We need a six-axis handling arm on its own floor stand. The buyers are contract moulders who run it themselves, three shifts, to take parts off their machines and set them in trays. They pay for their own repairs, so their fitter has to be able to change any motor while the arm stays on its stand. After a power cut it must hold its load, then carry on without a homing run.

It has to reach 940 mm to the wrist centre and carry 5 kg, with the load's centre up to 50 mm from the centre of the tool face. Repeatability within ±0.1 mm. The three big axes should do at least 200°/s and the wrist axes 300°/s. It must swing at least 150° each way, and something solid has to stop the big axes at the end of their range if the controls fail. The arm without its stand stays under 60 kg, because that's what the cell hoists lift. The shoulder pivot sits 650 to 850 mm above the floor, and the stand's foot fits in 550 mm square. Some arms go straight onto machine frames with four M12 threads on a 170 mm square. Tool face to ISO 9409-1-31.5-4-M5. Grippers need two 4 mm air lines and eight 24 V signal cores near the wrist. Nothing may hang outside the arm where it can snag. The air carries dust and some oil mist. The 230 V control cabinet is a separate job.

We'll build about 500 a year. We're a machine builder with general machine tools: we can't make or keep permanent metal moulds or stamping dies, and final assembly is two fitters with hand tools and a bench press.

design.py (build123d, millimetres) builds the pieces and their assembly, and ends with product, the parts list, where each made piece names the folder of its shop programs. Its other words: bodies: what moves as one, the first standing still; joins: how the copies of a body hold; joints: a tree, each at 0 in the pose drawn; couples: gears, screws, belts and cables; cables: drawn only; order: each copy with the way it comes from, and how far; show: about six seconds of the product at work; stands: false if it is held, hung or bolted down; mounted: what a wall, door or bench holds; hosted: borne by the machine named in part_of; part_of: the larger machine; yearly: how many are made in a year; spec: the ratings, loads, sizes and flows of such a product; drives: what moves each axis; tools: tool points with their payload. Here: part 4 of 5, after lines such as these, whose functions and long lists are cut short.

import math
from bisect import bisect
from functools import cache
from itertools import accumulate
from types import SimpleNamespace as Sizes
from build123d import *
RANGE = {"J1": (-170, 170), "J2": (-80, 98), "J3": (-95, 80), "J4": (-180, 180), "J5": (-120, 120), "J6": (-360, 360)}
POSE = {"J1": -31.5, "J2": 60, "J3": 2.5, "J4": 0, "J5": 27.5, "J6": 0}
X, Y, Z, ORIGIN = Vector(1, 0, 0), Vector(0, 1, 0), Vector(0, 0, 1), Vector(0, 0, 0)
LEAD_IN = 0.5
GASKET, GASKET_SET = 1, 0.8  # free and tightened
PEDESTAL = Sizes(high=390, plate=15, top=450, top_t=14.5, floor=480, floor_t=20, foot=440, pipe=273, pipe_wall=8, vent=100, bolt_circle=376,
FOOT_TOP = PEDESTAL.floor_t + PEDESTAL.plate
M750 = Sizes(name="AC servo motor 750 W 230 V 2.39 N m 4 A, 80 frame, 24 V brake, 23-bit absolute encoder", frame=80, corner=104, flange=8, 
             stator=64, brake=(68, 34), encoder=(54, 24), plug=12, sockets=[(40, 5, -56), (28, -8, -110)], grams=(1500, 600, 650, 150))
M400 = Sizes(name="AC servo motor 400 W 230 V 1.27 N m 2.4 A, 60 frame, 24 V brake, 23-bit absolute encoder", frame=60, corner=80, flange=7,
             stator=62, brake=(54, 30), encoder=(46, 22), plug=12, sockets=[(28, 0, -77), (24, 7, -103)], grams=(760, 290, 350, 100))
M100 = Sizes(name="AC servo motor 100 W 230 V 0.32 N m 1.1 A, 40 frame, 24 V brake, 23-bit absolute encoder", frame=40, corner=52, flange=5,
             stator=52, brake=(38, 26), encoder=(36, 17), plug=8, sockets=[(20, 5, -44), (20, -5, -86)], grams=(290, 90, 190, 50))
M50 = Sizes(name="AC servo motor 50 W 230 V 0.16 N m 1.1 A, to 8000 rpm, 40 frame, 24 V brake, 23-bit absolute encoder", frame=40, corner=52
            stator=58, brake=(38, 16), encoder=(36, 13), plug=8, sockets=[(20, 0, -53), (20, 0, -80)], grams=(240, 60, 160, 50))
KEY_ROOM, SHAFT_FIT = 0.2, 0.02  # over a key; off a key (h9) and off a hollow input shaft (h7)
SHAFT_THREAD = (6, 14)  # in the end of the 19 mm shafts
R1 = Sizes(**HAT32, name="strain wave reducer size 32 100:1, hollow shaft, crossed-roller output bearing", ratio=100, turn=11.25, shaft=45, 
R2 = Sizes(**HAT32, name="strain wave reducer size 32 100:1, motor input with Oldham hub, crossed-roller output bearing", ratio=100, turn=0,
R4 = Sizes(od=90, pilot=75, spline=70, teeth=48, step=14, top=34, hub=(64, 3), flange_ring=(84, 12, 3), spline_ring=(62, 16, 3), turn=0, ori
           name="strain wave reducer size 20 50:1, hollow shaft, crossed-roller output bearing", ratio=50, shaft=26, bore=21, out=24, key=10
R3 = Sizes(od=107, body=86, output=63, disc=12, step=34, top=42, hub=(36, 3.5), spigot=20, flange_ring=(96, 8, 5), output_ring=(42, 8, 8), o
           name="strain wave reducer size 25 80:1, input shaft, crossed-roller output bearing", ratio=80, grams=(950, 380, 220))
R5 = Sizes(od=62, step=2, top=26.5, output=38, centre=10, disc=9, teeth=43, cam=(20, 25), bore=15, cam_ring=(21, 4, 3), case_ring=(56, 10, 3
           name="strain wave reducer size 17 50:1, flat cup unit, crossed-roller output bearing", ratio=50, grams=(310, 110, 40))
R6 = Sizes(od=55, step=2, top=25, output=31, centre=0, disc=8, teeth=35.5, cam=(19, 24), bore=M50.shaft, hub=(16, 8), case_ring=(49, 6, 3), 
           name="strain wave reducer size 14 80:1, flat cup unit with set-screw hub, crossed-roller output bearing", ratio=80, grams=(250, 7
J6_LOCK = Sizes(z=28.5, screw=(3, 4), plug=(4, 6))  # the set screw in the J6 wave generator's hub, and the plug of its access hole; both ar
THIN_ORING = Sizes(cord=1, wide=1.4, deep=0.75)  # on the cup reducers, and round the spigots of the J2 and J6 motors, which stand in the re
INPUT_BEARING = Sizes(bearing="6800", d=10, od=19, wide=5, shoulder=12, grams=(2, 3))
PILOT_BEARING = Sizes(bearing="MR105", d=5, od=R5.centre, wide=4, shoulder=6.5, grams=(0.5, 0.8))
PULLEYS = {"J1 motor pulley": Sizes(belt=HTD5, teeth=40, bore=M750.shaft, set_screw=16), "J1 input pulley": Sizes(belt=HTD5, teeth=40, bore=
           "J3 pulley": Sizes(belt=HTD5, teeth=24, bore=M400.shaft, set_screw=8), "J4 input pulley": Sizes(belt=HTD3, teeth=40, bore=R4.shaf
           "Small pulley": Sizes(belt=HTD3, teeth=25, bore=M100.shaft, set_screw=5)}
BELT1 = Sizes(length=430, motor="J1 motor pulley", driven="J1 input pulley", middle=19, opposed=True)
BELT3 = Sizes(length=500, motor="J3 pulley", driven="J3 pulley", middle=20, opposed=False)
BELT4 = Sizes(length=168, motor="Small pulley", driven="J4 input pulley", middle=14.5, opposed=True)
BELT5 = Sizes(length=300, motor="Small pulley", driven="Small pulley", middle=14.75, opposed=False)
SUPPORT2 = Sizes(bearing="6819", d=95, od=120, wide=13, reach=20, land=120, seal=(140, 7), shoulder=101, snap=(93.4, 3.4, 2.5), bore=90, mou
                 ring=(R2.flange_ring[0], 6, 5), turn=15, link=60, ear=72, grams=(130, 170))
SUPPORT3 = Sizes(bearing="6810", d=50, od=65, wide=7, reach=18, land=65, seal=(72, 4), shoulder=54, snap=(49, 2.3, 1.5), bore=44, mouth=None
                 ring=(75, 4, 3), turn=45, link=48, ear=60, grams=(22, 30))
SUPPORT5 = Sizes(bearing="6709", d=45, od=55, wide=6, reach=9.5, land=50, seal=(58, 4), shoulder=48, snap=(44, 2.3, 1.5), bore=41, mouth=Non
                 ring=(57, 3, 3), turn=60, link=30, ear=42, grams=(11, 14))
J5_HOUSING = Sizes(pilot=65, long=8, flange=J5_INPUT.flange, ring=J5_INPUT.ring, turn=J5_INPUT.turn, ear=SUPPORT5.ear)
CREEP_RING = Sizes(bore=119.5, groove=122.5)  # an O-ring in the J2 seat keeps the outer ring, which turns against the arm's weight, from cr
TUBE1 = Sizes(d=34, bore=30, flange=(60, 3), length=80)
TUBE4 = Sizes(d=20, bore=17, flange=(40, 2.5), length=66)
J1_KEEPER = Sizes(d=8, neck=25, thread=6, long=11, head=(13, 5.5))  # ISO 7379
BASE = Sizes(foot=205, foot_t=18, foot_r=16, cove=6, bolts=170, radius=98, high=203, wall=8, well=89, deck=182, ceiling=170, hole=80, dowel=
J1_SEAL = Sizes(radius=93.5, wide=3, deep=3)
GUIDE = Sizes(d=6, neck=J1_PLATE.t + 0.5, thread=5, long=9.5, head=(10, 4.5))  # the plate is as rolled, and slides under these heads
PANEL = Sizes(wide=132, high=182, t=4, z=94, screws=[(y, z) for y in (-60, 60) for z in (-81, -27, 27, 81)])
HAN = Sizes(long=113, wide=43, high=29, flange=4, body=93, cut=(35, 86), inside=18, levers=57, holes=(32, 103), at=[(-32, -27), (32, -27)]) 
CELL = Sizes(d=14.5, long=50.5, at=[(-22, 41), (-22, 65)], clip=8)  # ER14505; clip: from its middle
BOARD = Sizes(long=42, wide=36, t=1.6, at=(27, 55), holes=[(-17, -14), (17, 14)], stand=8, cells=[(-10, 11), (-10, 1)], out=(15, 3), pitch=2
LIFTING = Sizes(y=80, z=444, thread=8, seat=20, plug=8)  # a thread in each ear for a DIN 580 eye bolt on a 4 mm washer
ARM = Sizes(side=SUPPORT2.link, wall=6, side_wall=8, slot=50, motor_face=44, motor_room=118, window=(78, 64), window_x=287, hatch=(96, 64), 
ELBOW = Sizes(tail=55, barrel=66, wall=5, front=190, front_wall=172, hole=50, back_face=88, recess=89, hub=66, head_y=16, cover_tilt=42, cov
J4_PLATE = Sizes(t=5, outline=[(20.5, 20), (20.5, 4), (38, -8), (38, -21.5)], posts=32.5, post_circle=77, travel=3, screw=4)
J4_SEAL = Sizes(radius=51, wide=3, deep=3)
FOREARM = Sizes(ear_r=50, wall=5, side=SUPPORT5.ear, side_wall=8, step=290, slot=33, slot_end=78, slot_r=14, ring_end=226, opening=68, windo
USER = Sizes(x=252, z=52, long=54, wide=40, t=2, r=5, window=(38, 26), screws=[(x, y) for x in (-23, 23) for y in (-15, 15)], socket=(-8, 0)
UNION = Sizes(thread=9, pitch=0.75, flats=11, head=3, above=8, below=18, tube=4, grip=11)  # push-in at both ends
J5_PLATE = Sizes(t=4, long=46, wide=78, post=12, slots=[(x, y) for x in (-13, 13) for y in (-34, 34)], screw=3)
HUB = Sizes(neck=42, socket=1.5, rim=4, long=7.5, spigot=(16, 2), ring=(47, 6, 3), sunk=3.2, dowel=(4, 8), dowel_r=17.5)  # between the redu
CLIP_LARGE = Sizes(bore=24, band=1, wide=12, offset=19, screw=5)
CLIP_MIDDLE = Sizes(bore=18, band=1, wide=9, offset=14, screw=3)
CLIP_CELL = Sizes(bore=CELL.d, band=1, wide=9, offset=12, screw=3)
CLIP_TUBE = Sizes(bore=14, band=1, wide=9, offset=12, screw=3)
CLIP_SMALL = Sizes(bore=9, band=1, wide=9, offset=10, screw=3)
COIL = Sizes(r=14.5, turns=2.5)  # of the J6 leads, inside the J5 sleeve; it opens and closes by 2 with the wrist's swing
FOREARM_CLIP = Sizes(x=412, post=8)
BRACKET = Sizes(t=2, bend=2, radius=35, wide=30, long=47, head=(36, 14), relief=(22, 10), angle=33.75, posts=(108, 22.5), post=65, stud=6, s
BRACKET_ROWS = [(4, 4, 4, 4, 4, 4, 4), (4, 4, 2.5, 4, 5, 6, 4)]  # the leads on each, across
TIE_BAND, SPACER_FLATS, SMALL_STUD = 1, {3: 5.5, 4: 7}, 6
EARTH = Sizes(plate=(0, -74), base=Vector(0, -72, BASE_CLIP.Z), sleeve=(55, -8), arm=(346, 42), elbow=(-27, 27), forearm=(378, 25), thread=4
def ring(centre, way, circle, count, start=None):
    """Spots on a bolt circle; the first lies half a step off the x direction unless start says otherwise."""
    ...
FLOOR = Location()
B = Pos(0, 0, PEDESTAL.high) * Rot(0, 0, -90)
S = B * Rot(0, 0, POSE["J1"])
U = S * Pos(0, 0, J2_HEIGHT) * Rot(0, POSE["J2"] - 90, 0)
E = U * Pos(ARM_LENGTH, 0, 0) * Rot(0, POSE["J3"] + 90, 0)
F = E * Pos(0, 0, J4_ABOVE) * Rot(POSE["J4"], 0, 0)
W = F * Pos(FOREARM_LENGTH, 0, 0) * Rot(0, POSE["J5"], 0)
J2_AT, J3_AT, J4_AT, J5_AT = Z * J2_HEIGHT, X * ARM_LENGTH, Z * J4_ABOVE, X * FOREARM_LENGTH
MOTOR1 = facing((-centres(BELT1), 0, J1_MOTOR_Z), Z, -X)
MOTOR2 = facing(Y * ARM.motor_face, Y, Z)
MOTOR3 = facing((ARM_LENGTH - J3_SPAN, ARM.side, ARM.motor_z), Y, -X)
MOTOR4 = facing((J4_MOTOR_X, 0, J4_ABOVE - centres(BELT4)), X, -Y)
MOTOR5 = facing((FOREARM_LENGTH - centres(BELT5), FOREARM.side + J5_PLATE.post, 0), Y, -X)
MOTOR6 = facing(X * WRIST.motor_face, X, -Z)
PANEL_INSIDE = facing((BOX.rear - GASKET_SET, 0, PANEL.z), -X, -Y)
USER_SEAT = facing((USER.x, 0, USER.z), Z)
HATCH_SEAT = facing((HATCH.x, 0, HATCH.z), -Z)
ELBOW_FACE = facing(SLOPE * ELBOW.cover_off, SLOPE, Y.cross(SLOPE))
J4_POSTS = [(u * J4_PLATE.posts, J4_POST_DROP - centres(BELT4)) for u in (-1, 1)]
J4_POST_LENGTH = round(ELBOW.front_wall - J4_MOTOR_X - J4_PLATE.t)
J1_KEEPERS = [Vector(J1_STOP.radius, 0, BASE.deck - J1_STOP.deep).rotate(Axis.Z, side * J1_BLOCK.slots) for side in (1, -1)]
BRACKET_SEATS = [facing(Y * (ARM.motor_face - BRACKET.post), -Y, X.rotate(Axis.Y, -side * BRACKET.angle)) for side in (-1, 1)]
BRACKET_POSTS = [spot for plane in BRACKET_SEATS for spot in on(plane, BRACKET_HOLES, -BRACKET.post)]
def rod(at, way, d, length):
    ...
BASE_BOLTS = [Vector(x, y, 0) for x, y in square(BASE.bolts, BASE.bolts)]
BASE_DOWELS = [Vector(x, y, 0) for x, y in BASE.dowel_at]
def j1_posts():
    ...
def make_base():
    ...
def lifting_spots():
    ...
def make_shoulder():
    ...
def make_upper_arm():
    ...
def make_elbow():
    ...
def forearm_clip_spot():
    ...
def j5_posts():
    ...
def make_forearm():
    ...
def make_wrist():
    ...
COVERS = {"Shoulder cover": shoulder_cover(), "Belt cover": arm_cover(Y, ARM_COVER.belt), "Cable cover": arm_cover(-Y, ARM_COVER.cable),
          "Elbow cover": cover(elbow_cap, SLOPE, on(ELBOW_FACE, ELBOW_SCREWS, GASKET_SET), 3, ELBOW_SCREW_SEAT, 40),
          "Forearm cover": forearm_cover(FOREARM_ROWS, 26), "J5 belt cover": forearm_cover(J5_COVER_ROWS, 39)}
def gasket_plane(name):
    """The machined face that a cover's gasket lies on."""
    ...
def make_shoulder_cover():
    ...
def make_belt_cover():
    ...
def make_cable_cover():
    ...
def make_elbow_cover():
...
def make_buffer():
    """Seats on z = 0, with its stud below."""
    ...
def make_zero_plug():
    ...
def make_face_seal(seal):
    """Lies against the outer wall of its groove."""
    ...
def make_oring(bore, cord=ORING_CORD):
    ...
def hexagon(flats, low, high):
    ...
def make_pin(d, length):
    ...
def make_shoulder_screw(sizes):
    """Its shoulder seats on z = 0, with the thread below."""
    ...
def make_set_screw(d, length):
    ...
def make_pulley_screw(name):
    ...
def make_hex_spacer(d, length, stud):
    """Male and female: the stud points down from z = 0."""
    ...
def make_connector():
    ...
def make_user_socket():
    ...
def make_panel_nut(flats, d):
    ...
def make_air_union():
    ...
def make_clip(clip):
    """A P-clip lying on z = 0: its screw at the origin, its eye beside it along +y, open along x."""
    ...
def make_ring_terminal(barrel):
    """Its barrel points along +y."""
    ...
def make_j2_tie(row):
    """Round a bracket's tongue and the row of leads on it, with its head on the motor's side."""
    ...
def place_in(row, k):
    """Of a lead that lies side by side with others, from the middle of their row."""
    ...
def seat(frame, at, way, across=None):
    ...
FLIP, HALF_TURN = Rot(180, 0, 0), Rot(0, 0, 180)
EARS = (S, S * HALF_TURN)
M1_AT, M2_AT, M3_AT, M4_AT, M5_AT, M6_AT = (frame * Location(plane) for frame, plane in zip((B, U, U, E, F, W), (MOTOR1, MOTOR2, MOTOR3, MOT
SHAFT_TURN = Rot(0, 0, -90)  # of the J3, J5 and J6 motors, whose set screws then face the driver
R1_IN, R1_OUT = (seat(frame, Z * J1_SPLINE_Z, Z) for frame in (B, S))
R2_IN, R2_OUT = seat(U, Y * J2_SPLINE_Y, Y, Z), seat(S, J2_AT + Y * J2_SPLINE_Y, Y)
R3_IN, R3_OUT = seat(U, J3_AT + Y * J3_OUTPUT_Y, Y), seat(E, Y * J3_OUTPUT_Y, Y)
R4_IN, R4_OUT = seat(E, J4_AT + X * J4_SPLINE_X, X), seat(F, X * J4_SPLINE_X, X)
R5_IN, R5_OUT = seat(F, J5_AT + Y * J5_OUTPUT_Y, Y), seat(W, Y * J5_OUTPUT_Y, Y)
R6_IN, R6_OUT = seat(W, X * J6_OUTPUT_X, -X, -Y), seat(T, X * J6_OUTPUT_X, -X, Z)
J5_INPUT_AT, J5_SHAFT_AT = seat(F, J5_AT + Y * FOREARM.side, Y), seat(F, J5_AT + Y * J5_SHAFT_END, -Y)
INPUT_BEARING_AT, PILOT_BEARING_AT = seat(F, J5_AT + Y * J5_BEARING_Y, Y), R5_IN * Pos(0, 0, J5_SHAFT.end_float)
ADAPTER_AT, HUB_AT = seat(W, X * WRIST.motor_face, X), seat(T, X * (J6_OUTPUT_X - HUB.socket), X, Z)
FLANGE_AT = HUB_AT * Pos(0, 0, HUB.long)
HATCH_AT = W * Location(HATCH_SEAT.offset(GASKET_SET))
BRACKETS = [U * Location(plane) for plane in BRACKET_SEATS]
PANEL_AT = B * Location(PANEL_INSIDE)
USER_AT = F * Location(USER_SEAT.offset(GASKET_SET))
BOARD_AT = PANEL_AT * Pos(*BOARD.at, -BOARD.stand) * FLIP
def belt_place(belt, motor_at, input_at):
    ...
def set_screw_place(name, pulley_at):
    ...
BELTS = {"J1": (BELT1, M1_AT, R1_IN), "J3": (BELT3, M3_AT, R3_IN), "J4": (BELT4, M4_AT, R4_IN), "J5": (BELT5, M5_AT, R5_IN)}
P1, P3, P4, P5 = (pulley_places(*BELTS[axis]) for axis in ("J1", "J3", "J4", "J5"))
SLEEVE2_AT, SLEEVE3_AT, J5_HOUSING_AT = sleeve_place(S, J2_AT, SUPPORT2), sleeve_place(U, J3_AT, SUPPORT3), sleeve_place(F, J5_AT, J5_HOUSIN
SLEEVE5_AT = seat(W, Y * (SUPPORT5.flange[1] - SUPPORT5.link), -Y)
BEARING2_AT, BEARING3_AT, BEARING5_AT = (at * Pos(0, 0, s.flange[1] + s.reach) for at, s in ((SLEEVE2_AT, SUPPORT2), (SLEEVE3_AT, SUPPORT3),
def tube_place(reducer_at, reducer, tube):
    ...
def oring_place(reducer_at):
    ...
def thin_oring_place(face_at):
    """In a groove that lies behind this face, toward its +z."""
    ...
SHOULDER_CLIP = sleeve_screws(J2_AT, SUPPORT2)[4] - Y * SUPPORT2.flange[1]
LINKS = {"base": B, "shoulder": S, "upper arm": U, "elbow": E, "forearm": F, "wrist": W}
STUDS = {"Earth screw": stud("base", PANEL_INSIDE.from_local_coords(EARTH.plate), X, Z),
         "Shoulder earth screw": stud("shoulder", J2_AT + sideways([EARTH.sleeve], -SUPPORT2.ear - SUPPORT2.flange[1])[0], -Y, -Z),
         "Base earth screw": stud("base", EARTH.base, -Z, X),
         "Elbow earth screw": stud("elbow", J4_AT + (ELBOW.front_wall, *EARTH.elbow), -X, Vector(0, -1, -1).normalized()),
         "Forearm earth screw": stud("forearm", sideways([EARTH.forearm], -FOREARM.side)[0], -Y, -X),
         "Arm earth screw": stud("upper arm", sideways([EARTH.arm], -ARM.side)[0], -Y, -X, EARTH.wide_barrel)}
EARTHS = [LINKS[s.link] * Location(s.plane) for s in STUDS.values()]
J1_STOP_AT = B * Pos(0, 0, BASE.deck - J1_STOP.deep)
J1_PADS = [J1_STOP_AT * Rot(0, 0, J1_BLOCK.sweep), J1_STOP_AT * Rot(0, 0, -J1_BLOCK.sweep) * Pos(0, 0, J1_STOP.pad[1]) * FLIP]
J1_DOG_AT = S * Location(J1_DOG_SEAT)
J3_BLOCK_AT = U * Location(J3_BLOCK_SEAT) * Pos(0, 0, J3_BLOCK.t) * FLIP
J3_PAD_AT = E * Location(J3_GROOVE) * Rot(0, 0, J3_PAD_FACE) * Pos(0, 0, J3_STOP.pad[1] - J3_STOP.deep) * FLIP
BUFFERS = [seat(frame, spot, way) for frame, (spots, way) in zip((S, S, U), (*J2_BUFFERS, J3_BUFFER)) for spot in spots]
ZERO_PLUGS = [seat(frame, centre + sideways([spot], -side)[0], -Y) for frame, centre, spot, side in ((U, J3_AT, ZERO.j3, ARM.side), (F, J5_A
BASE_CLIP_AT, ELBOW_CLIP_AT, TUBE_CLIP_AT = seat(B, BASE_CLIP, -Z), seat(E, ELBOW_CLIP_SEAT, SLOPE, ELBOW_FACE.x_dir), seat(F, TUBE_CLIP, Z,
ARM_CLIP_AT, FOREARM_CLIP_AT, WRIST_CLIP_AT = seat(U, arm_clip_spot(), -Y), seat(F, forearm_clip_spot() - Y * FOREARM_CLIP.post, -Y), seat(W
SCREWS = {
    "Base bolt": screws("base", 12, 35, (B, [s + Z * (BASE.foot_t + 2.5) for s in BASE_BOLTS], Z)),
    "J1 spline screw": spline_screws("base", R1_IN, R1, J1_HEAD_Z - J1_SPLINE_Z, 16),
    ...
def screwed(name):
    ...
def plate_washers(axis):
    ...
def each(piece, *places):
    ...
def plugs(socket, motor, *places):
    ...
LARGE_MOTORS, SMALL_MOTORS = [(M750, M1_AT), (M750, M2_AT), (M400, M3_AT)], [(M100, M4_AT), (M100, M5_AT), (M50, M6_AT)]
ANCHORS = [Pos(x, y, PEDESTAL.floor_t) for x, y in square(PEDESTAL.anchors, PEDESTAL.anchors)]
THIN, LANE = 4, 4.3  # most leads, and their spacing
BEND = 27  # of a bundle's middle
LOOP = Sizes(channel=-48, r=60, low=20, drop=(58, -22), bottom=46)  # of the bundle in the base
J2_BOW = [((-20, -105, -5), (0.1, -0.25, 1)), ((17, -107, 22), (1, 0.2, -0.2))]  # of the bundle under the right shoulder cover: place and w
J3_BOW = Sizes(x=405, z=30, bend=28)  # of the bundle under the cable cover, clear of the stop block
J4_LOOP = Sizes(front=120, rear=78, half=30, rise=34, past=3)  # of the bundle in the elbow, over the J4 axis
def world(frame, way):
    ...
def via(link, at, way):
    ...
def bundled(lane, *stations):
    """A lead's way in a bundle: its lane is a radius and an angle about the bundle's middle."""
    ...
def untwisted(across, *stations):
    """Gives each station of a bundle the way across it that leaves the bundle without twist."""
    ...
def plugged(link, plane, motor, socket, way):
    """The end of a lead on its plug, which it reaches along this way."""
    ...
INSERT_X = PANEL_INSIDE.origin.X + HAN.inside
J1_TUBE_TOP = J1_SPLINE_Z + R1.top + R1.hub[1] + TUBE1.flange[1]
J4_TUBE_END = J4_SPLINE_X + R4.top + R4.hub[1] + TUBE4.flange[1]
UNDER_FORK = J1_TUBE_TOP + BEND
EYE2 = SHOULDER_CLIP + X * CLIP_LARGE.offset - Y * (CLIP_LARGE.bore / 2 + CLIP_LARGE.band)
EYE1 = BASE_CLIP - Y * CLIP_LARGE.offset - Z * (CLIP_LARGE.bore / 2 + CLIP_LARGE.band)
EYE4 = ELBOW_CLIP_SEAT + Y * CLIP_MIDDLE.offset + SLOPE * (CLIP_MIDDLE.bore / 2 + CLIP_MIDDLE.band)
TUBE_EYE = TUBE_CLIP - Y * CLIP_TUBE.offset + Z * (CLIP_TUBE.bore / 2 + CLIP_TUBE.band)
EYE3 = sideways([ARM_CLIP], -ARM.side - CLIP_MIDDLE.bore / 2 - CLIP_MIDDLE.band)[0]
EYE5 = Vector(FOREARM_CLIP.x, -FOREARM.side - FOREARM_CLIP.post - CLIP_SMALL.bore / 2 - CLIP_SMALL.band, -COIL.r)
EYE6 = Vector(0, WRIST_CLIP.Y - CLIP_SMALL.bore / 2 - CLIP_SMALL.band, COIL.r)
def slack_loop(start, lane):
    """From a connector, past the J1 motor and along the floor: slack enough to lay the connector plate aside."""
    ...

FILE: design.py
def through_j1(start, lane):
    """Up to the base's clip. From there it hangs loose for 540 mm: in a loop, up the hollow shaft, and under the fork into the right ear."""
    x, y = LOOP.drop
    stations = [((LOOP.r, 0, LOOP.low), Y, -X), ((-6, EYE1.Y, LOOP.low), -X, -Y), ((-6 - BEND, EYE1.Y, LOOP.low + BEND), Z, -Y), ((-6 - BEND, EYE1.Y, EYE1.Z - BEND), Z, -Y),
                (EYE1 - X * 6, X, -Y), (EYE1 + X * 6, X, -Y), ((x, y + BEND, EYE1.Z), -Y, -X), ((x, y, EYE1.Z - BEND), -Z, -X), ((x, y, LOOP.bottom + 30), -Z, -X),
                ((x / 2, y / 2, LOOP.bottom), Vector(-x, -y).normalized(), Z), (Z * (LOOP.bottom + 30), Z, X), (Z * EYE1.Z, Z, X)]
    return slack_loop(start, lane) + bundled(lane, *(("base", *s) for s in stations), ("shoulder", Z * J1_TUBE_TOP, Z, X), ("shoulder", (0, -BEND, UNDER_FORK), -Y, X),
                                             ("shoulder", (EYE2.X, EYE2.Y + BEND, UNDER_FORK), -Y, X), ("shoulder", (EYE2.X, EYE2.Y, UNDER_FORK + BEND), Z, X), ("shoulder", EYE2 + Z * CLIP_LARGE.wide / 2, Z, X))


def on_bracket(bracket, at, way):
    plane = BRACKET_SEATS[bracket]
    return via("upper arm", plane.from_local_coords(at), plane.from_local_coords(way) - plane.origin)


def on_tongue(bracket, k, z, out=0, way=-Z):
    row = BRACKET_ROWS[bracket]
    return on_bracket(bracket, (BRACKET.radius + BRACKET.t + row[k] / 2 + out, place_in(row, k), z), way)


def to_j2_tie(start, lane, bracket, k):
    """In a loose bow from the shoulder's clip round the J2 axis, and under the tie on its bracket."""
    bow = [("shoulder", J2_AT + at, Vector(way), Y.cross(Vector(way))) for at, way in J2_BOW[:2 - bracket]]
    return through_j1(start, lane) + bundled(lane, *bow) + [on_tongue(bracket, k, BRACKET.long), on_tongue(bracket, k, TIE_Z - 4)]


def through_j2(start, lane, bracket, k):
    """On between tongue and sleeve, and over the bracket's foot into the upper arm."""
    d, side = BRACKET_ROWS[bracket][k], 1 - 2 * bracket
    bend, low = 3.1 * max(d, THIN), BRACKET.t + d / 2 + 0.2
    fan = on_bracket(bracket, (88, place_in(BRACKET_ROWS[bracket], k) + side * 14, low), X.rotate(Axis.Z, side * (BRACKET.angle + 8)))
    return to_j2_tie(start, lane, bracket, k) + [on_tongue(bracket, k, low + bend), on_tongue(bracket, k, low, bend, X), fan]


def to_arm_clip(lane):
    return bundled(lane, ("upper arm", (218, -39, 4), X, Z), ("upper arm", (280, -71, 8), X, Z))


def elbow_stations():
    """From the arm's clip it runs loose for 250 mm, through the J3 sleeve to the elbow's clip; from there for 510 mm, once round the elbow and through the J4 tube."""
    along, loop, toward = ELBOW_FACE.x_dir, J4_LOOP, (J3_AT - Vector(J3_BOW.x + 25, 0, J3_BOW.z)).normalized()
    turn = Vector(0, loop.half + loop.past, loop.rise + loop.past)
    j3 = [("upper arm", EYE3, X), ("upper arm", (J3_BOW.x, EYE3.Y - 1, J3_BOW.z), X), ("upper arm", J3_AT - toward * J3_BOW.bend + Y * (EYE3.Y - 3), toward),
          ("elbow", Y * (EYE3.Y - 3 + J3_BOW.bend), Y), ("elbow", (2, -14, 22), (0.4, 0.3, 1)), *(("elbow", EYE4 + along * end, along) for end in (-4, 4))]
    j4 = [((loop.front, -loop.half, loop.rise), X), ((loop.front + loop.half, 0, loop.rise), Y), ((loop.front, loop.half, loop.rise), -X), ((loop.rear, loop.half, loop.rise), -X),
          (Vector(loop.rear - turn.length / 2, loop.half, loop.rise) - turn / 2, -turn), ((loop.rear, -loop.past, -loop.past), X), (X * loop.front, X)]
    stations = untwisted(Z, *j3, *(("elbow", J4_AT + at, way) for at, way in j4), ("forearm", X * J4_TUBE_END, X), *(("forearm", TUBE_EYE + X * end, X) for end in (-4, 4)))
    return stations[:len(j3)], stations[len(j3):]


J3_STATIONS, J4_STATIONS = elbow_stations()


def through_j3(lane):
    return to_arm_clip(lane) + bundled(lane, *J3_STATIONS)


def through_j4(k):
    """Six leads and the earth wire (0) lie round the seventh (None)."""
    return bundled((0, 0) if k is None else (4.5, EARTH_LANES[0][1] + (54.4 * k - 10.4 if k else 0)), *J4_STATIONS)


def through_j5(side, socket, *to_plug):
    """Under the J5 motor and along the right side to a clip; in a coil inside the J5 sleeve, which takes the wrist's swing; from the wrist's clip round the J6 motor to its plug."""
    y, sweep, count = side * (THIN + 0.1) / 2, 360 * COIL.turns - POSE["J5"], round(4 * COIL.turns)
    rise, coil = (EYE6.Y - EYE5.Y) / count, []
    for k in range(count + 1):
        link, centre, turn = ("forearm", J5_AT, 0) if 2 * k <= count else ("wrist", ORIGIN, POSE["J5"])
        at, way = Vector(0, EYE5.Y + y + k * rise, -COIL.r), Vector(math.radians(sweep / count) * COIL.r, rise * (0 < k < count))
        coil.append(via(link, centre + at.rotate(Axis.Y, -turn - k * sweep / count), way.rotate(Axis.Y, -turn - k * sweep / count)))
    return [via("forearm", (310, -18 + y, -23), (1, -0.6, -0.1)), via("forearm", (362, -52 + y, -23), (1, -0.25, 0)), via("forearm", EYE5 + (-4, y, 0), X), *coil,
            *(via("wrist", at, way) for at, way in to_plug), plugged("wrist", MOTOR6, M50, socket, (Y, -X)[socket])]


def to_user_plate(x, y, below, straight):
    """Turns back over the clip."""
    end, turn = Vector(USER.x + x, y, USER.z + GASKET_SET + USER.t - below), 15
    front = TUBE_EYE.X + 26
    return [via("forearm", (front, (y + TUBE_EYE.Y) / 2, 5), Z), via("forearm", (front - turn, y, 5 + turn), -X), via("forearm", end - Z * straight, Z), via("forearm", end, Z)]


def on_stud(name, way=-1, beside=(0, 0)):
    """A wire's end in a terminal's barrel; with way 1, its start."""
    s = STUDS[name]
    return via(s.link, s.plane.from_local_coords((beside[0], EARTH.long, EARTH.washer + 0.3 + s.barrel / 2 + beside[1])), s.plane.y_dir * way)


def from_arm_stud(k):
    """An earth wire that turns back into the arm's clip, and passes J3 in the bundle."""
    side = 2 * k - 1
    return [on_stud("Arm earth screw", 1, (-0.8, 1.3 * side)), via("upper arm", EYE3 + (-14, 3 - 2 * side, 17), -Z), *bundled(EARTH_LANES[k], ("upper arm", EYE3 - X * 4, X, Z), *J3_STATIONS)]


def in_base(*points):
    return [via("base", at, way) for at, way in points]


def on_panel(x, y, depth, way):
    return via("base", PANEL_INSIDE.from_local_coords((x, y, -depth)), PANEL_INSIDE.from_local_coords(way) - PANEL_INSIDE.origin)


def on_header(pin, offset=0):
    return on_panel(BOARD.at[0] + pin[0] - offset, BOARD.at[1] - pin[1], BOARD.stand + BOARD.t + BOARD.header, Z)


def cell_lead(cell, pin, end):
    """From a cell's plus (1) or minus (-1) end to its header on the board."""
    x, y = cell[0] + end * (CELL.long / 2 + 0.6), cell[1]
    along = [on_panel(x + 8, y - 2, 25, X), on_panel(4, y - 3, 26, X)] if end < 0 else [on_panel(x, y, 27, -Z), on_panel(x + 7, y + (BOARD.at[1] - y) / 4, 34, (1, (BOARD.at[1] - y) / 30, 0))]
    return [on_panel(x, y, CELL.d / 2 + CLIP_CELL.band, -Z), on_panel(x, y, 17, -Z), *along, on_header(pin, BOARD.pitch * (end < 0))]


def cable(d, finish, *runs):
    return {"d": d, "finish": finish, "through": [point for run in runs for point in run]}


POWER, SIGNAL, AIR, GREEN_YELLOW = "#e07b20 plastic", "#3a8a4a plastic", "#2a7fd0 plastic", "#9bb62a plastic"
RING, EARTH_LANES = 5.3, [(7.5, -22.5), (7.5, 22.5)]  # of the bundle through J3
INSERTS = flat(HAN.at)
FROM_SIGNAL = [("base", (INSERT_X, -INSERTS[1].X, 36), X, Y), ("base", (-140, LOOP.channel, LOOP.low), X, Y)]
FROM_POWER = [("base", (INSERT_X, -INSERTS[0].X, 62), X, Y), ("base", (-179, 4, 58), Vector(0, -1, -0.15).normalized(), X), ("base", (-179, -15, 55), Vector(0, -1, -0.2).normalized(), X),
              ("base", (-150, LOOP.channel + 4, 42), Vector(1, 0, -0.4).normalized(), Y)]
CABLES = [
    cable(6, POWER, in_base(((INSERT_X, 38, 102), X), ((-150, 51, 100), X), ((-100, 51, 100), X), ((-80, 51, 80), -Z), ((-100, 51, 60), -X), ((-136, 50, 70), (-1, 0, 0.4)), ((-161, 22, 82), -Y)),
          [plugged("base", MOTOR1, M750, 0, -Y)]),  # J1 power and brake
    cable(THIN, SIGNAL, in_base(((INSERT_X, -30, 102), X), ((-182, -5, 110), Y), ((-182, 22, 114), Y), ((-155, 50, 114), X), ((-100, 52, 114), X), ((-64, 52, 72), -Z), ((-100, 48, 30), -X), ((-125, 42, 28), -X)),
          [plugged("base", MOTOR1, M750, 1, -Y)]),  # J1 encoder
    cable(6, POWER, to_j2_tie(FROM_POWER, (8.6, 210), 1, 5), [on_bracket(1, (33, 20.5, 15.5), (-0.45, 1, -0.25)), plugged("upper arm", MOTOR2, M750, 0, Y)]),  # J2 power and brake
    cable(THIN, SIGNAL, to_j2_tie(FROM_SIGNAL, (LANE, 180), 1, 6),
          [on_bracket(1, (37, 17, 25), (-0.6, 1, -1.1)), via("upper arm", (7, -41, 39), -X), plugged("upper arm", MOTOR2, M750, 1, Vector(0, -1, -0.3))]),  # J2 encoder, which turns back behind the tie
    cable(5, POWER, through_j2(FROM_POWER, (8.1, 150), 1, 4), [plugged("upper arm", MOTOR3, M400, 0, X)]),  # J3 power and brake
    cable(THIN, SIGNAL, through_j2(FROM_SIGNAL, (LANE, 240), 1, 3), [plugged("upper arm", MOTOR3, M400, 1, X)]),  # J3 encoder
    cable(THIN, POWER, through_j2(FROM_POWER, (7.5, 30), 0, 1), through_j3((RING, 135)),
          [via("elbow", (62, -27, 60), (1, -0.25, -0.25)), plugged("elbow", MOTOR4, M100, 0, X)]),  # J4 power and brake
    cable(THIN, SIGNAL, through_j2(FROM_SIGNAL, (7.5, 330), 0, 0), through_j3((RING, 180)), [via("elbow", (44, -16.5, 61.5), (1, -0.45, 0.5)), plugged("elbow", MOTOR4, M100, 1, -Z)]),  # J4 encoder
    cable(THIN, POWER, through_j2(FROM_POWER, (LANE, 60), 0, 4), through_j3((0, 0)), through_j4(None), [plugged("forearm", MOTOR5, M100, 0, X)]),  # J5 power and brake
    cable(THIN, SIGNAL, through_j2(FROM_SIGNAL, (LANE, 300), 0, 3), through_j3((RING, 90)), through_j4(3), [plugged("forearm", MOTOR5, M100, 1, -Y)]),  # J5 encoder
    cable(THIN, POWER, through_j2(FROM_POWER, (7.5, 90), 1, 1), through_j3((RING, 0)), through_j4(1),
          through_j5(-1, 0, ((-14.5, -28, 0), -Z), ((-9.5, -22, -19), (0.3, 1, -1)))),  # J6 power and brake
    cable(THIN, SIGNAL, through_j2(FROM_SIGNAL, (LANE, 120), 1, 0), through_j3((RING, 45)), through_j4(2),
          through_j5(1, 1, ((-14.5, -24, 0), -Z), ((-13.5, -13, -23), (-0.15, 1, -0.33)))),  # J6 encoder
    cable(THIN, "black rubber", through_j2(FROM_SIGNAL, (0, 0), 0, 5), through_j3((RING, 270)), through_j4(5), to_user_plate(*USER.socket, 11, 4)),  # user signals
    cable(THIN, AIR, through_j2(FROM_SIGNAL, (7.5, 270), 0, 6), through_j3((RING, 315)), through_j4(6), to_user_plate(*USER.air[0], UNION.below - UNION.grip, UNION.grip)),  # user air
    cable(THIN, AIR, through_j2(FROM_SIGNAL, (LANE, 0), 0, 2), through_j3((RING, 225)), through_j4(4), to_user_plate(*USER.air[1], UNION.below - UNION.grip, UNION.grip)),  # user air
    *(cable(1.2, finish, cell_lead(cell, pin, end)) for cell, pin in zip(CELL.at, BOARD.cells) for end, finish in ((1, "red plastic"), (-1, "black plastic"))),
    cable(3, "grey plastic", [on_panel(INSERTS[1].X + 10, INSERTS[1].Y + 38, HAN.inside, -Z), on_panel(INSERTS[1].X + 13, INSERTS[1].Y + 58, HAN.inside + 18, Y), on_header(BOARD.out)]),  # battery line
    cable(2.5, GREEN_YELLOW, [on_panel(INSERTS[0].X + 14, INSERTS[0].Y, HAN.inside, -Z), on_panel(-7, INSERTS[0].Y - 11, HAN.inside + 11, (0.5, -1, 0)), on_panel(0, INSERTS[0].Y - 21, HAN.inside - 2, Z),
                              on_stud("Earth screw")]),  # earth of the connector plate
    cable(2.5, GREEN_YELLOW, slack_loop(FROM_POWER, (9, 120)), in_base(((40, -66, 65), Z), ((36, -70, 117), Z)), [on_stud("Base earth screw")]),  # earth of the base
    cable(2.5, GREEN_YELLOW, through_j1(FROM_POWER, (9, 60)), [on_stud("Shoulder earth screw")]),  # earth of the shoulder
    cable(2.5, GREEN_YELLOW, through_j2(FROM_POWER, (9, 180), 1, 2), to_arm_clip(EARTH_LANES[1]), [on_stud("Arm earth screw", beside=(1.5, 0))]),  # earth of the upper arm

    cable(2.5, GREEN_YELLOW, from_arm_stud(1), [via("elbow", (80, -38, 84), (1, -0.25, 0.1)), via("elbow", (152, -45, 84), X), on_stud("Elbow earth screw")]),  # earth of the elbow
    cable(2.5, GREEN_YELLOW, from_arm_stud(0), through_j4(0),
          [via("forearm", (300, -22, 10), (0.6, -0.3, 1)), via("forearm", (330, -42, 24), (1, -0.3, 0)), on_stud("Forearm earth screw")]),  # earth of the forearm
]

if __name__ == "__main__":
    washer = annulus(17, 30, 0, 3)
    assembly = Compound(children=[
        FLOOR * make_floor_plate(),  # Floor plate-1
        *each(rod(ORIGIN, -Z, 16, PEDESTAL.stud), *(a * Pos(0, 0, PEDESTAL.stud - PEDESTAL.floor_t) for a in ANCHORS)),  # Anchor stud
        *each(washer, *ANCHORS),  # Anchor washer
        *each(hexagon(24, 0, 14.8) - rod(ORIGIN, Z, 16, 14.8), *(a * Pos(0, 0, 3) for a in ANCHORS)),  # Anchor nut
        Pos(0, 0, PEDESTAL.floor_t) * make_foot_ring(),  # Foot ring-1
        Pos(0, 0, FOOT_TOP) * make_column(),  # Column-1
        *each(make_gusset(), *(Rot(0, 0, 90 * k) * Pos(0, PEDESTAL.plate / 2, FOOT_TOP) * Rot(90, 0, 0) for k in range(4))),  # Gusset
        B * Pos(0, 0, -PEDESTAL.top_t) * make_top_plate(),  # Top plate-1
        *each(washer, *map(Pos, pedestal_bolts(FOOT_TOP))),  # Pedestal washer
        *each(hexagon(24, 0, 10) + rod(ORIGIN, -Z, 16, 35), *map(Pos, pedestal_bolts(FOOT_TOP + 3))),  # Pedestal bolt
        # base and J1
        B * make_base(),  # Base-1
        *each(make_pin(*BASE.dowel), *(B * Pos(s - Z * BASE.dowel[1] / 2) for s in BASE_DOWELS)),  # Base dowel
        *each(annulus(13, 24, 0, 2.5), *(B * Pos(s + Z * BASE.foot_t) for s in BASE_BOLTS)),  # Base washer
        *screwed("Base bolt"),  # Base bolt
        J1_STOP_AT * make_j1_stop_block(),  # J1 stop block-1
        *each(make_shoulder_screw(J1_KEEPER), *(B * Pos(s) for s in J1_KEEPERS)),  # J1 block screw
        *each(make_j1_stop_pad(), *J1_PADS),  # J1 stop pad
        J1_DOG_AT * make_j1_stop_dog(),  # J1 stop dog-1
        *screwed("J1 dog screw"),  # J1 dog screw
        B * Pos(0, 0, BASE.high) * make_face_seal(J1_SEAL),  # J1 seal-1
        R1_IN * make_circular_spline(R1),  # J1 circular spline-1
        R1_OUT * make_hat_flexspline(R1),  # J1 flexspline-1
        R1_IN * make_hat_generator(R1),  # J1 wave generator-1
        *each(make_oring(R1.oring), oring_place(R1_IN), oring_place(R2_IN)),  # Size 32 O-ring
        *screwed("J1 spline screw"),  # J1 spline screw
        *screwed("J1 flange screw"),  # J1 flange screw
        tube_place(R1_OUT, R1, TUBE1) * make_j1_cable_tube(),  # J1 cable tube-1
        *screwed("J1 tube screw"),  # J1 tube screw
        *each(make_stator(M750), M1_AT, M2_AT),  # 750 W stator
        *each(make_rotor(M750), M1_AT, M2_AT),  # 750 W rotor
        *each(make_brake(M750), M1_AT, M2_AT),  # 750 W brake
        *each(make_encoder(M750), M1_AT, M2_AT),  # 750 W encoder
        *plugs(0, M750, *LARGE_MOTORS),  # Power plug
        *plugs(1, M750, *LARGE_MOTORS),  # Encoder plug
        M1_AT * make_j1_motor_plate(),  # J1 motor plate-1
        *screwed("J1 motor screw"),  # J1 motor screw
        *screwed("J1 plate screw"),  # J1 plate screw
        *plate_washers("J1"),  # J1 plate washer
        *each(make_shoulder_screw(GUIDE), *(seat(B, post, -Z) for post in j1_posts()[:2])),  # J1 guide screw
        P1[0] * make_j1_motor_pulley(),  # J1 motor pulley-1
        P1[1] * make_j1_input_pulley(),  # J1 input pulley-1
        set_screw_place("J1 motor pulley", P1[0]) * make_pulley_screw("J1 motor pulley"),  # J1 motor pulley screw-1
        set_screw_place("J1 input pulley", P1[1]) * make_pulley_screw("J1 input pulley"),  # J1 input pulley screw-1
        belt_place(*BELTS["J1"]) * make_belt(BELT1),  # J1 belt-1
        BASE_CLIP_AT * make_clip(CLIP_LARGE),  # Base clip-1
        *screwed("Base clip screw"),  # Base clip screw
        *screwed("Base earth screw"),  # Base earth screw
        # connector plate
        PANEL_AT * Pos(0, 0, -GASKET_SET) * make_connector_gasket(),  # Connector gasket-1
        PANEL_AT * make_connector_plate(),  # Connector plate-1
        *screwed("Panel screw"),  # Panel screw
        PANEL_AT * Pos(*HAN.at[0], PANEL.t) * make_connector(),  # Power connector-1
        PANEL_AT * Pos(*HAN.at[1], PANEL.t) * make_connector(),  # Signal connector-1
        *screwed("Connector screw"),  # Connector screw
        *each(make_pin(CELL.d, CELL.long), *(seat(PANEL_AT, (x - CELL.long / 2, y, -CELL.d / 2 - CLIP_CELL.band), X) for x, y in CELL.at)),  # Cell
        *each(make_clip(CLIP_CELL), *(seat(PANEL_AT, s, -Z, way) for s, way in zip(flat(cell_screws()), (X, -X)))),  # Cell clip
        *screwed("Cell clip screw"),  # Cell clip screw
        *each(annulus(4.3, 8, 0, EARTH.washer), *EARTHS),  # Earth washer
        *each(Pos(0, 0, EARTH.washer) * make_ring_terminal(EARTH.barrel), *EARTHS[:-1]),  # Earth terminal
        *screwed("Earth screw"),  # Earth screw
        *each(make_hex_spacer(3, BOARD.stand, PANEL.t), *(seat(PANEL_AT, s, -Z) for s in flat(board_screws()))),  # Board spacer
        BOARD_AT * make_battery_board(),  # Battery board-1
        *screwed("Board screw"),  # Board screw
        # shoulder and J2
        S * make_shoulder(),  # Shoulder-1
        *each(make_buffer(), *BUFFERS),  # Stop buffer
        *each(make_set_screw(LIFTING.thread, LIFTING.plug), *(S * Pos(s) for s in lifting_spots())),  # Lifting plug
        R2_IN * make_circular_spline(R2),  # J2 circular spline-1
        R2_OUT * make_hat_flexspline(R2),  # J2 flexspline-1
        R2_IN * make_hat_generator(R2),  # J2 wave generator-1
        *screwed("J2 flange screw"),  # J2 flange screw
        *screwed("J2 spline screw"),  # J2 spline screw
        thin_oring_place(M2_AT) * make_oring(M750.spigot, THIN_ORING.cord),  # J2 motor O-ring-1
        *screwed("J2 motor screw"),  # J2 motor screw
        *screwed("J2 generator screw"),  # J2 generator screw
        *each(make_hex_spacer(BRACKET.screw, BRACKET.post, BRACKET.stud), *(seat(U, s, -Y) for s in BRACKET_POSTS)),  # J2 bracket post
        *each(make_j2_harness_bracket(), *BRACKETS),  # J2 harness bracket
        *screwed("J2 bracket screw"),  # J2 bracket screw
        BRACKETS[0] * Pos(0, 0, TIE_Z) * make_j2_tie(BRACKET_ROWS[0]),  # J2 tie-1
        BRACKETS[1] * Pos(0, 0, TIE_Z) * make_j2_tie(BRACKET_ROWS[1]),  # J2 second tie-1
        BEARING2_AT * bearing_ring(SUPPORT2, True),  # J2 outer ring-1
        BEARING2_AT * bearing_ring(SUPPORT2, False),  # J2 inner ring-1
        BEARING2_AT * Pos(0, 0, SUPPORT2.wide) * make_snap_ring(SUPPORT2),  # J2 snap ring-1
        BEARING2_AT * Pos(0, 0, SUPPORT2.wide / 2) * make_oring(CREEP_RING.bore),  # J2 seat O-ring-1
        seat(U, -Y * SUPPORT2.link, Y) * make_shaft_seal(SUPPORT2),  # J2 seal-1
        SLEEVE2_AT * make_j2_sleeve(),  # J2 sleeve-1
        seat(S, SHOULDER_CLIP, -Y, -Z) * make_clip(CLIP_LARGE),  # Shoulder clip-1
        *screwed("J2 sleeve screw"),  # J2 sleeve screw
        *screwed("Shoulder earth screw"),  # Shoulder earth screw
        *each(make_shoulder_gasket(), *(frame * Location(gasket_plane("Shoulder cover")) for frame in EARS)),  # Shoulder gasket
        *each(make_shoulder_cover(), *EARS),  # Shoulder cover
        *screwed("Shoulder cover screw"),  # Shoulder cover screw
        # upper arm and J3
        U * make_upper_arm(),  # Upper arm-1
        J3_BLOCK_AT * make_j3_stop_block(),  # J3 stop block-1
        *screwed("J3 stop screw"),  # J3 stop screw
        J3_PAD_AT * make_j3_stop_pad(),  # J3 stop pad-1
        *each(make_zero_plug(), *ZERO_PLUGS),  # Zero plug
        R3_IN * make_cup_housing(R3),  # J3 circular spline-1
        R3_OUT * make_cup_flexspline(R3),  # J3 flexspline-1
        R3_IN * make_cup_generator(R3),  # J3 wave generator-1
        thin_oring_place(R3_IN * Pos(0, 0, R3.step)) * make_oring(R3.oring, THIN_ORING.cord),  # J3 O-ring-1
        *screwed("J3 flange screw"),  # J3 flange screw
        *screwed("J3 output screw"),  # J3 output screw
        BEARING3_AT * bearing_ring(SUPPORT3, True),  # J3 outer ring-1
        BEARING3_AT * bearing_ring(SUPPORT3, False),  # J3 inner ring-1
        BEARING3_AT * Pos(0, 0, SUPPORT3.wide) * make_snap_ring(SUPPORT3),  # J3 snap ring-1
        seat(E, -Y * SUPPORT3.link, Y) * make_shaft_seal(SUPPORT3),  # J3 seal-1
        SLEEVE3_AT * make_j3_sleeve(),  # J3 sleeve-1
        *screwed("J3 sleeve screw"),  # J3 sleeve screw
        M3_AT * make_stator(M400),  # 400 W stator-1
        M3_AT * SHAFT_TURN * make_rotor(M400),  # 400 W rotor-1
        M3_AT * make_brake(M400),  # 400 W brake-1
        M3_AT * make_encoder(M400),  # 400 W encoder-1
        M3_AT * make_j3_motor_plate(),  # J3 motor plate-1
        *screwed("J3 motor screw"),  # J3 motor screw
        *screwed("J3 plate screw"),  # J3 plate screw
        *plate_washers("J3"),  # J3 plate washer
        *each(make_j3_pulley(), *P3),  # J3 pulley
        *each(make_pulley_screw("J3 pulley"), *(set_screw_place("J3 pulley", p) for p in P3)),  # J3 pulley screw
        belt_place(*BELTS["J3"]) * make_belt(BELT3),  # J3 belt-1
        ARM_CLIP_AT * make_clip(CLIP_MIDDLE),  # Arm clip-1
        *screwed("Arm clip screw"),  # Arm clip screw
        EARTHS[-1] * Pos(0, 0, EARTH.washer) * make_ring_terminal(EARTH.wide_barrel),  # Arm earth terminal-1
        *screwed("Arm earth screw"),  # Arm earth screw
        *each(make_arm_gasket(), *(U * Pos(0, y, 0) * Location(gasket_plane("Belt cover")) for y in (0, -2 * ARM.side - GASKET))),  # Arm gasket
        U * make_belt_cover(),  # Belt cover-1
        U * make_cable_cover(),  # Cable cover-1
        *screwed("Arm cover screw"),  # Arm cover screw
        # elbow and J4
        E * make_elbow(),  # Elbow-1
        seat(E, J4_AT + X * ELBOW.front, X) * make_face_seal(J4_SEAL),  # J4 seal-1
        R4_IN * make_circular_spline(R4),  # J4 circular spline-1
        R4_OUT * make_hat_flexspline(R4),  # J4 flexspline-1
        R4_IN * make_hat_generator(R4),  # J4 wave generator-1
        oring_place(R4_IN) * make_oring(R4.oring),  # J4 O-ring-1
        *screwed("J4 spline screw"),  # J4 spline screw
        *screwed("J4 flange screw"),  # J4 flange screw
        tube_place(R4_OUT, R4, TUBE4) * make_j4_cable_tube(),  # J4 cable tube-1
        *screwed("J4 tube screw"),  # J4 tube screw
        *each(make_stator(M100), M4_AT, M5_AT),  # 100 W stator
        *each(make_rotor(M100), M4_AT, M5_AT * SHAFT_TURN),  # 100 W rotor
        *each(make_brake(M100), M4_AT, M5_AT),  # 100 W brake
        *each(make_encoder(M100), M4_AT, M5_AT),  # 100 W encoder
        *plugs(0, M100, *SMALL_MOTORS),  # Small power plug
        *plugs(1, M100, *SMALL_MOTORS),  # Small encoder plug
        M4_AT * make_j4_motor_plate(),  # J4 motor plate-1
        *each(make_hex_spacer(4, J4_POST_LENGTH, 8), *(seat(M4_AT, s, -Z) for s in flat(J4_POSTS, J4_PLATE.t + J4_POST_LENGTH))),  # J4 motor post
        *screwed("J4 motor screw"),  # J4 motor screw
        *screwed("J4 plate screw"),  # J4 plate screw
        *plate_washers("J4"),  # J4 plate washer
        *each(make_small_pulley(), P4[0], *P5),  # Small pulley
        *each(make_pulley_screw("Small pulley"), *(set_screw_place("Small pulley", p) for p in (P4[0], *P5))),  # Small pulley screw
        P4[1] * make_j4_input_pulley(),  # J4 input pulley-1
        set_screw_place("J4 input pulley", P4[1]) * make_pulley_screw("J4 input pulley"),  # J4 input pulley screw-1
        belt_place(*BELTS["J4"]) * make_belt(BELT4),  # J4 belt-1
        ELBOW_CLIP_AT * make_clip(CLIP_MIDDLE),  # Elbow clip-1
        *screwed("Elbow clip screw"),  # Elbow clip screw
        *screwed("Elbow earth screw"),  # Elbow earth screw
        E * Location(gasket_plane("Elbow cover")) * make_elbow_gasket(),  # Elbow gasket-1
        E * make_elbow_cover(),  # Elbow cover-1
        *screwed("Elbow cover screw"),  # Elbow cover screw
        # forearm and J5
        F * make_forearm(),  # Forearm-1
        R5_IN * make_flat_case(R5),  # J5 circular spline-1
        R5_OUT * make_flat_flexspline(R5),  # J5 flexspline-1
        R5_IN * make_j5_generator(),  # J5 wave generator-1
        thin_oring_place(R5_IN * Pos(0, 0, R5.top) * FLIP) * make_oring(R5.oring, THIN_ORING.cord),  # J5 O-ring-1
        J5_SHAFT_AT * make_j5_input_shaft(),  # J5 input shaft-1
        J5_SHAFT_AT * j5_key(SHAFT_FIT),  # J5 key-1
        *screwed("J5 generator screw"),  # J5 generator screw
        PILOT_BEARING_AT * bearing_ring(PILOT_BEARING, True),  # J5 pilot outer ring-1
        PILOT_BEARING_AT * bearing_ring(PILOT_BEARING, False),  # J5 pilot inner ring-1
        INPUT_BEARING_AT * bearing_ring(INPUT_BEARING, True),  # J5 input outer ring-1
        INPUT_BEARING_AT * bearing_ring(INPUT_BEARING, False),  # J5 input inner ring-1
        J5_INPUT_AT * make_j5_input_housing(),  # J5 input housing-1
        *screwed("J5 case screw"),  # J5 case screw
        *screwed("J5 flange screw"),  # J5 flange screw
        *screwed("J5 output screw"),  # J5 output screw
        SLEEVE5_AT * make_j5_sleeve(),  # J5 sleeve-1
        *screwed("J5 sleeve screw"),  # J5 sleeve screw
        J5_HOUSING_AT * make_j5_bearing_housing(),  # J5 bearing housing-1
        *screwed("J5 housing screw"),  # J5 housing screw
        seat(F, J5_AT - Y * (FOREARM.side - J5_HOUSING.long), -Y) * make_shaft_seal(SUPPORT5),  # J5 seal-1
        BEARING5_AT * bearing_ring(SUPPORT5, True),  # J5 outer ring-1
        BEARING5_AT * bearing_ring(SUPPORT5, False),  # J5 inner ring-1
        BEARING5_AT * Pos(0, 0, SUPPORT5.wide) * make_snap_ring(SUPPORT5),  # J5 snap ring-1
        *each(make_hex_spacer(J5_PLATE.screw, J5_PLATE.post, SMALL_STUD), *(seat(F, s, Y) for s in j5_posts())),  # J5 motor post
        M5_AT * make_j5_motor_plate(),  # J5 motor plate-1
        *screwed("J5 motor screw"),  # J5 motor screw
        *screwed("J5 plate screw"),  # J5 plate screw
        *plate_washers("J5"),  # J5 plate washer
        belt_place(*BELTS["J5"]) * make_belt(BELT5),  # J5 belt-1
        seat(F, forearm_clip_spot(), -Y) * make_hex_spacer(CLIP_SMALL.screw, FOREARM_CLIP.post, SMALL_STUD),  # Forearm clip post-1
        FOREARM_CLIP_AT * make_clip(CLIP_SMALL),  # Forearm clip-1
        *screwed("Forearm clip screw"),  # Forearm clip screw
        TUBE_CLIP_AT * make_clip(CLIP_TUBE),  # Tube clip-1
        *screwed("Tube clip screw"),  # Tube clip screw
        *screwed("Forearm earth screw"),  # Forearm earth screw
        F * Location(USER_SEAT) * make_user_gasket(),  # User gasket-1
        USER_AT * make_user_plate(),  # User plate-1
        USER_AT * Pos(*USER.socket, USER.t) * make_user_socket(),  # User socket-1
        USER_AT * Pos(*USER.socket, 0) * make_panel_nut(15, 12),  # User socket nut-1
        *each(make_air_union(), *(USER_AT * Pos(x, y, USER.t) for x, y in USER.air)),  # Air union
        *each(make_panel_nut(UNION.flats, UNION.thread), *(USER_AT * Pos(x, y, 0) for x, y in USER.air)),  # Air union nut
        *screwed("User plate screw"),  # User plate screw
        *each(make_forearm_gasket(), *(frame * Location(gasket_plane("Forearm cover")) for frame in (F, F * FLIP))),  # Forearm gasket
        F * make_j5_belt_cover(),  # J5 belt cover-1
        F * FLIP * make_forearm_cover(),  # Forearm cover-1
        *screwed("Forearm cover screw"),  # Forearm cover screw
        # wrist and J6
        W * make_wrist(),  # Wrist-1
        WRIST_CLIP_AT * make_clip(CLIP_SMALL),  # Wrist clip-1
        *screwed("Wrist clip screw"),  # Wrist clip screw
        W * Location(HATCH_SEAT) * make_hatch_gasket(),  # Hatch gasket-1
        HATCH_AT * make_wrist_hatch(),  # Wrist hatch-1
        *screwed("Hatch screw"),  # Hatch screw
        ADAPTER_AT * make_j6_adapter(),  # J6 adapter-1
        *screwed("J6 adapter screw"),  # J6 adapter screw
        R6_IN * make_flat_case(R6),  # J6 circular spline-1
        R6_OUT * make_flat_flexspline(R6),  # J6 flexspline-1
        R6_IN * make_j6_generator(),  # J6 wave generator-1
        seat(R6_IN, (0, -R6.hub[0] / 2, J6_LOCK.z), -Y) * make_set_screw(*J6_LOCK.screw),  # J6 generator screw-1
        seat(ADAPTER_AT, ACCESS_SPOT + Y * LEAD_IN, -Y) * make_set_screw(*J6_LOCK.plug),  # J6 access plug-1
        thin_oring_place(R6_IN * Pos(0, 0, R6.top) * FLIP) * make_oring(R6.oring, THIN_ORING.cord),  # J6 O-ring-1
        thin_oring_place(M6_AT) * make_oring(M50.spigot, THIN_ORING.cord),  # J6 motor O-ring-1
        *screwed("J6 housing screw"),  # J6 housing screw
        M6_AT * make_stator(M50),  # 50 W stator-1
        M6_AT * SHAFT_TURN * make_rotor(M50),  # 50 W rotor-1
        M6_AT * make_brake(M50),  # 50 W brake-1
        M6_AT * make_encoder(M50),  # 50 W encoder-1
        *screwed("J6 motor screw"),  # J6 motor screw
        HUB_AT * make_flange_hub(),  # Flange hub-1
        *screwed("J6 output screw"),  # J6 output screw
        FLANGE_AT * Pos(-HUB.dowel_r, 0, -HUB.dowel[1] / 2) * make_pin(*HUB.dowel),  # Flange dowel-1
        FLANGE_AT * make_tool_flange(),  # Tool flange-1
        *screwed("Flange screw"),  # Flange screw
    ])


# ================================================================ product
ORANGE, DARK = "#e8492b paint", "#37423f paint"


def copies(name, *numbers):
    return [f"{name}-{k}" for k in numbers or range(1, len(SCREWS[name].places) + 1)]


def one(*names):
    return [name if name.rpartition("-")[2].isdigit() else f"{name}-1" for name in names]


def made(material, finish, *names):
    return {name: {"folder": name.lower().replace(" ", "_"), "material": material, "finish": finish} for name in names}


def bought(what, finish, material, grams, **more):
    return {"bought": what, "finish": finish, "material": material, "grams": grams, **more}


def motor_pieces(watts, motor):
    parts = zip(("stator", "rotor", "brake", "encoder"), ("black paint", "steel", "dark grey paint", "black plastic"), ("aluminium 6063-T6", "steel C45", "steel C45", "PBT-GF30"), motor.grams)
    pieces = {f"{watts} W {part}": bought(motor.name, finish, material, grams) for part, finish, material, grams in parts}
    if motor is M750:
        pieces[f"{watts} W rotor"]["threads"] = threads([Z * motor.out], Z, *SHAFT_THREAD)
    return pieces


def reducer_pieces(axis, reducer, spline_threads, flexspline_threads, generator_threads=(), finish="steel"):
    parts = zip(("circular spline", "flexspline", "wave generator"), reducer.grams, (spline_threads, flexspline_threads, generator_threads))
    return {f"{axis} {part}": bought(reducer.name, finish, "alloy steel 42CrMo4", grams, threads=tapped_holes) for part, grams, tapped_holes in parts}


def hat_pieces(axis, hat):
    tube = threads(ring(Z * (hat.top + hat.hub[1]), Z, *hat.tube_ring[:2]), Z, 3, TUBE_THREAD) if hat.tube_ring else []
    return reducer_pieces(axis, hat, threads(ring(ORIGIN, -Z, *hat.spline_ring[:2], hat.turn), -Z, hat.spline_ring[2], SPLINE_THREAD), tube)


def cup_pieces(axis, cup, *more):
    return reducer_pieces(axis, cup, (), threads(ring(ORIGIN, -Z, *cup.output_ring[:2]), -Z, cup.output_ring[2], cup.disc - 1), *more)


def bearing_pieces(name, sizes):
    bearing = f"ball bearing {sizes.bearing}-2RS {sizes.d}x{sizes.od}x{sizes.wide}"
    return {f"{name} {side} ring": bought(bearing, "steel", "bearing steel 100Cr6", grams) for side, grams in zip(("inner", "outer"), sizes.grams)}


def support_pieces(axis, support):
    groove, deep, t = support.snap
    return {**bearing_pieces(axis, support),
            f"{axis} snap ring": bought(f"flat-wire snap ring for shafts SW {support.d}, {deep}x{t}", "blackened steel", "spring steel", round(groove * deep * t / 40), flexible=True),
            f"{axis} seal": bought(f"rotary shaft seal {support.land}x{support.seal[0]}x{support.seal[1]}", "black rubber", "rubber NBR", round(support.grams[0] / 4 + 1))}


def spacer(d, length, stud, grams):
    return bought(f"hexagon spacer M{d}x{length} male-female", "zinc steel", "free-cutting steel 11SMnPb30", grams,
                  threads=threads([Z * length], Z, d, min(length - 1, 9)) + threads([ORIGIN], Z, d, stud, male=True))


def shoulder_screw(sizes, grams):
    return bought(f"shoulder screw {sizes.d}x{sizes.neck:g}, M{sizes.thread}", "blackened steel", "alloy steel 42CrMo4", grams, threads=threads([ORIGIN], Z, sizes.thread, sizes.long, male=True))


def panel_thread(male, d, pitch, long):
    return [{"male": male, "d": d, "pitch": pitch, "from": (0, 0, 0), "to": (0, 0, -long)}]


def clip_piece(clip, grams):
    return bought(f"P-clip DIN 3016 {int(clip.bore)} mm, rubber lined", "zinc steel", "steel DC01", grams)


def put(names, frame, way, travel):
    return {"put": one(*([names] if isinstance(names, str) else names)), "from": world(frame, way), "travel": travel}


def steer(names, frame, *moves):
    return {"put": names, "path": [world(frame, move) for move in moves]}

def fit(group, frame, way, travel):
    return {"put": [f"@{group}"], "from": world(frame, way), "travel": travel}


def drive_in(name, *numbers):
    screw = SCREWS[name]
    return {"put": copies(name, *numbers), "from": world(screw.places[numbers[0] - 1 if numbers else 0], Z), "travel": screw.length + 4}


def washer_copies(axis):
    return [copy.replace("screw", "washer") for copy in copies(f"{axis} plate screw")]


def washer_groups(axis):
    screw = SCREWS[f"{axis} plate screw"]
    return [{"group": f"{copy} with washer", "steps": [{"put": [copy]}, put(washer, place, -Z, screw.length)]}
            for copy, washer, place in zip(copies(f"{axis} plate screw"), washer_copies(axis), screw.places)]


def clamp_plate(axis, *moves):
    """The screws go in with their washers on them. The moves lead away from the plate, in its link's frame."""
    screw = SCREWS[f"{axis} plate screw"]
    return [steer([f"@{copy} with washer"], LINKS[screw.link], *moves) if moves else fit(f"{copy} with washer", place, Z, screw.length + 4)
            for copy, place in zip(copies(f"{axis} plate screw"), screw.places)]


def motor_copies(watts, number=1):
    return [f"{watts} W {part}-{number}" for part in ("stator", "rotor", "brake", "encoder")]


def reducer_copies(axis):
    return one(f"{axis} circular spline", f"{axis} flexspline", f"{axis} wave generator")


def pulley_steps(pulley, screw, at, way):
    name = pulley[:-2]
    return [put(pulley, at, way, 25), put(screw, set_screw_place(name, at), Z, 30)]


def motor_group(axis, watts, number, at, plug_names, *pulley):
    return {"group": f"{axis} motor", "steps": [{"put": motor_copies(watts, number)}, put(f"{axis} motor plate", at, Z, 45), drive_in(f"{axis} motor screw"), *pulley, put(plug_names, at, X, 15)]}


def belted_motor_steps(axis, watts, number, at, plug_names, pulley, screw, pulley_at):
    """The belt goes in with the motor, and onto the open end of the reducer's pulley; it is tensioned before the plate is clamped."""
    return [{"group": f"{axis} motor pulley and belt", "steps": [{"put": [pulley]}, put(f"{axis} belt", pulley_at, Z, 15)]},
            motor_group(axis, watts, number, at, plug_names, fit(f"{axis} motor pulley and belt", at, Z, 25), put(screw, set_screw_place(pulley[:-2], pulley_at), Z, 15)),
            fit(f"{axis} motor", at, Z, 125), *washer_groups(axis), *clamp_plate(axis)]


def bearing_step(name, frame, way):
    """It is pressed on by its inner ring."""
    return put([f"{name} outer ring", f"{name} inner ring"], frame, way, 20)


def support_steps(axis, frame):
    """Bearing and snap ring go onto their sleeve on the bench. The harness is plugged before the sleeve is slid home; the bearing centres it before it is screwed down."""
    return [put(f"{axis} seal", frame, -Y, 60), {"group": f"{axis} support", "steps": [{"put": one(f"{axis} sleeve")}, bearing_step(axis, frame, Y), put(f"{axis} snap ring", frame, Y, 10)]},
            fit(f"{axis} support", frame, -Y, 75)]


def earth_steps(name, *moves):
    """The moves lead away from the stud, in its link's frame."""
    k, s = list(STUDS).index(name) + 1, STUDS[name]
    pieces = one(f"Earth washer-{k}", f"Earth terminal-{k}" if s.barrel == EARTH.barrel else "Arm earth terminal")
    return [*(steer([piece], LINKS[s.link], *(moves or [s.plane.z_dir * 20])) for piece in pieces), drive_in(name)]


def cover_steps(gasket, cover, frame, way):
    return [put(gasket, frame, way, 45), put(cover, frame, way, 45)]


def tied(tie):
    return {"put": one(tie), "in_place": "tied"}


def hinge(name, link, moves, frame, way, at=ORIGIN, **more):
    return {"name": name, "type": "hinge", "on": link, "moves": moves, "at": tuple((frame * Pos(at)).position), "axis": world(frame, way), **more}


def axis(name, link, moves, frame, way):
    return hinge(name, link, moves, frame, way, range=[limit - POSE[name] for limit in RANGE[name]])


def spinning(name, link, frame, way=Z):
    return hinge(name, link, name, frame, way)


def geared(name, follows, ratio):
    return {"follows": follows, "drive": name, "ratio": ratio, "between": one(f"{name} wave generator", f"{name} flexspline"), "unit": True}


def belted(name, motor_pulley, input_pulley):
    return {"follows": f"{name} rotor", "drive": f"{name} input", "between": one(motor_pulley, input_pulley), "belt": f"{name} belt-1"}


def drive(name, watts, number, rated, peak, speed):
    return {"joint": name, "by": motor_copies(watts, number)[:2], "rated": rated, "peak": peak, "speed": speed, "brake": True}


def link(name, *pieces):
    return one(*pieces) + [copy for screw, sizes in SCREWS.items() if sizes.link == name for copy in copies(screw)]


def casing(watts, number=1):
    return [copy for copy in motor_copies(watts, number) if "rotor" not in copy]


def move(seconds, **angles):
    return {"move": {name: angle - POSE[name] for name, angle in angles.items()}, "seconds": seconds}


product = {
    "name": "Six-axis handling robot arm, 940 mm, 5 kg",
    "yearly": 500,
    "pieces": {
        **made("mild steel S235", "#9a9892 paint", "Floor plate", "Foot ring", "Top plate"),
        **made("mild steel S235", DARK, "Column", "Gusset"),
        **made("cast iron", ORANGE, "Base"),
        **made("aluminium A356", ORANGE, "Shoulder", "Upper arm", "Elbow", "Forearm", "Wrist", *COVERS),
        **made("rubber NBR", "black rubber", "Shoulder gasket", "Arm gasket", "Elbow gasket", "Forearm gasket", "Connector gasket", "User gasket", "Hatch gasket"),
        **made("mild steel S235", "zinc steel", "J1 motor plate", "J3 motor plate", "J4 motor plate", "J5 motor plate", "Connector plate"),
        **made("alloy steel 42CrMo4", "blackened steel", "J1 stop block", "J1 stop dog", "J3 stop block"),  # bar as sold, quenched and tempered
        **made("TPU", "black rubber", "J1 stop pad", "J3 stop pad"),  # polyurethane plate, 55 Shore D
        **made("steel DC01", "blackened steel", "User plate", "Wrist hatch"),
        **made("steel DC01", "zinc steel", "J2 harness bracket"),
        **made("steel C45", "blackened steel", "J2 sleeve", "J3 sleeve", "J5 sleeve", "J5 bearing housing", "J5 input shaft", "Flange hub", "Tool flange"),
        **made("acetal (POM)", "white plastic", "J1 cable tube", "J4 cable tube"),
        **made("aluminium 6061-T6", "aluminium", *PULLEYS, "J5 input housing", "J6 adapter"),
        **made("FR4", "green plastic", "Battery board"),
        **motor_pieces(750, M750), **motor_pieces(400, M400), **motor_pieces(100, M100), **motor_pieces(50, M50),
        **hat_pieces("J1", R1), **hat_pieces("J2", R2), **cup_pieces("J3", R3), **hat_pieces("J4", R4),
        **cup_pieces("J5", R5, threads(ring(Z * R5.cam[1], Z, *R5.cam_ring[:2]), Z, R5.cam_ring[2], R5.cam[1] - R5.cam[0]), "blackened steel"),
        **cup_pieces("J6", R6, threads([Vector(0, -R6.hub[0] / 2, J6_LOCK.z)], -Y, *J6_LOCK.screw), "blackened steel"),
        **bearing_pieces("J5 input", INPUT_BEARING), **bearing_pieces("J5 pilot", PILOT_BEARING),
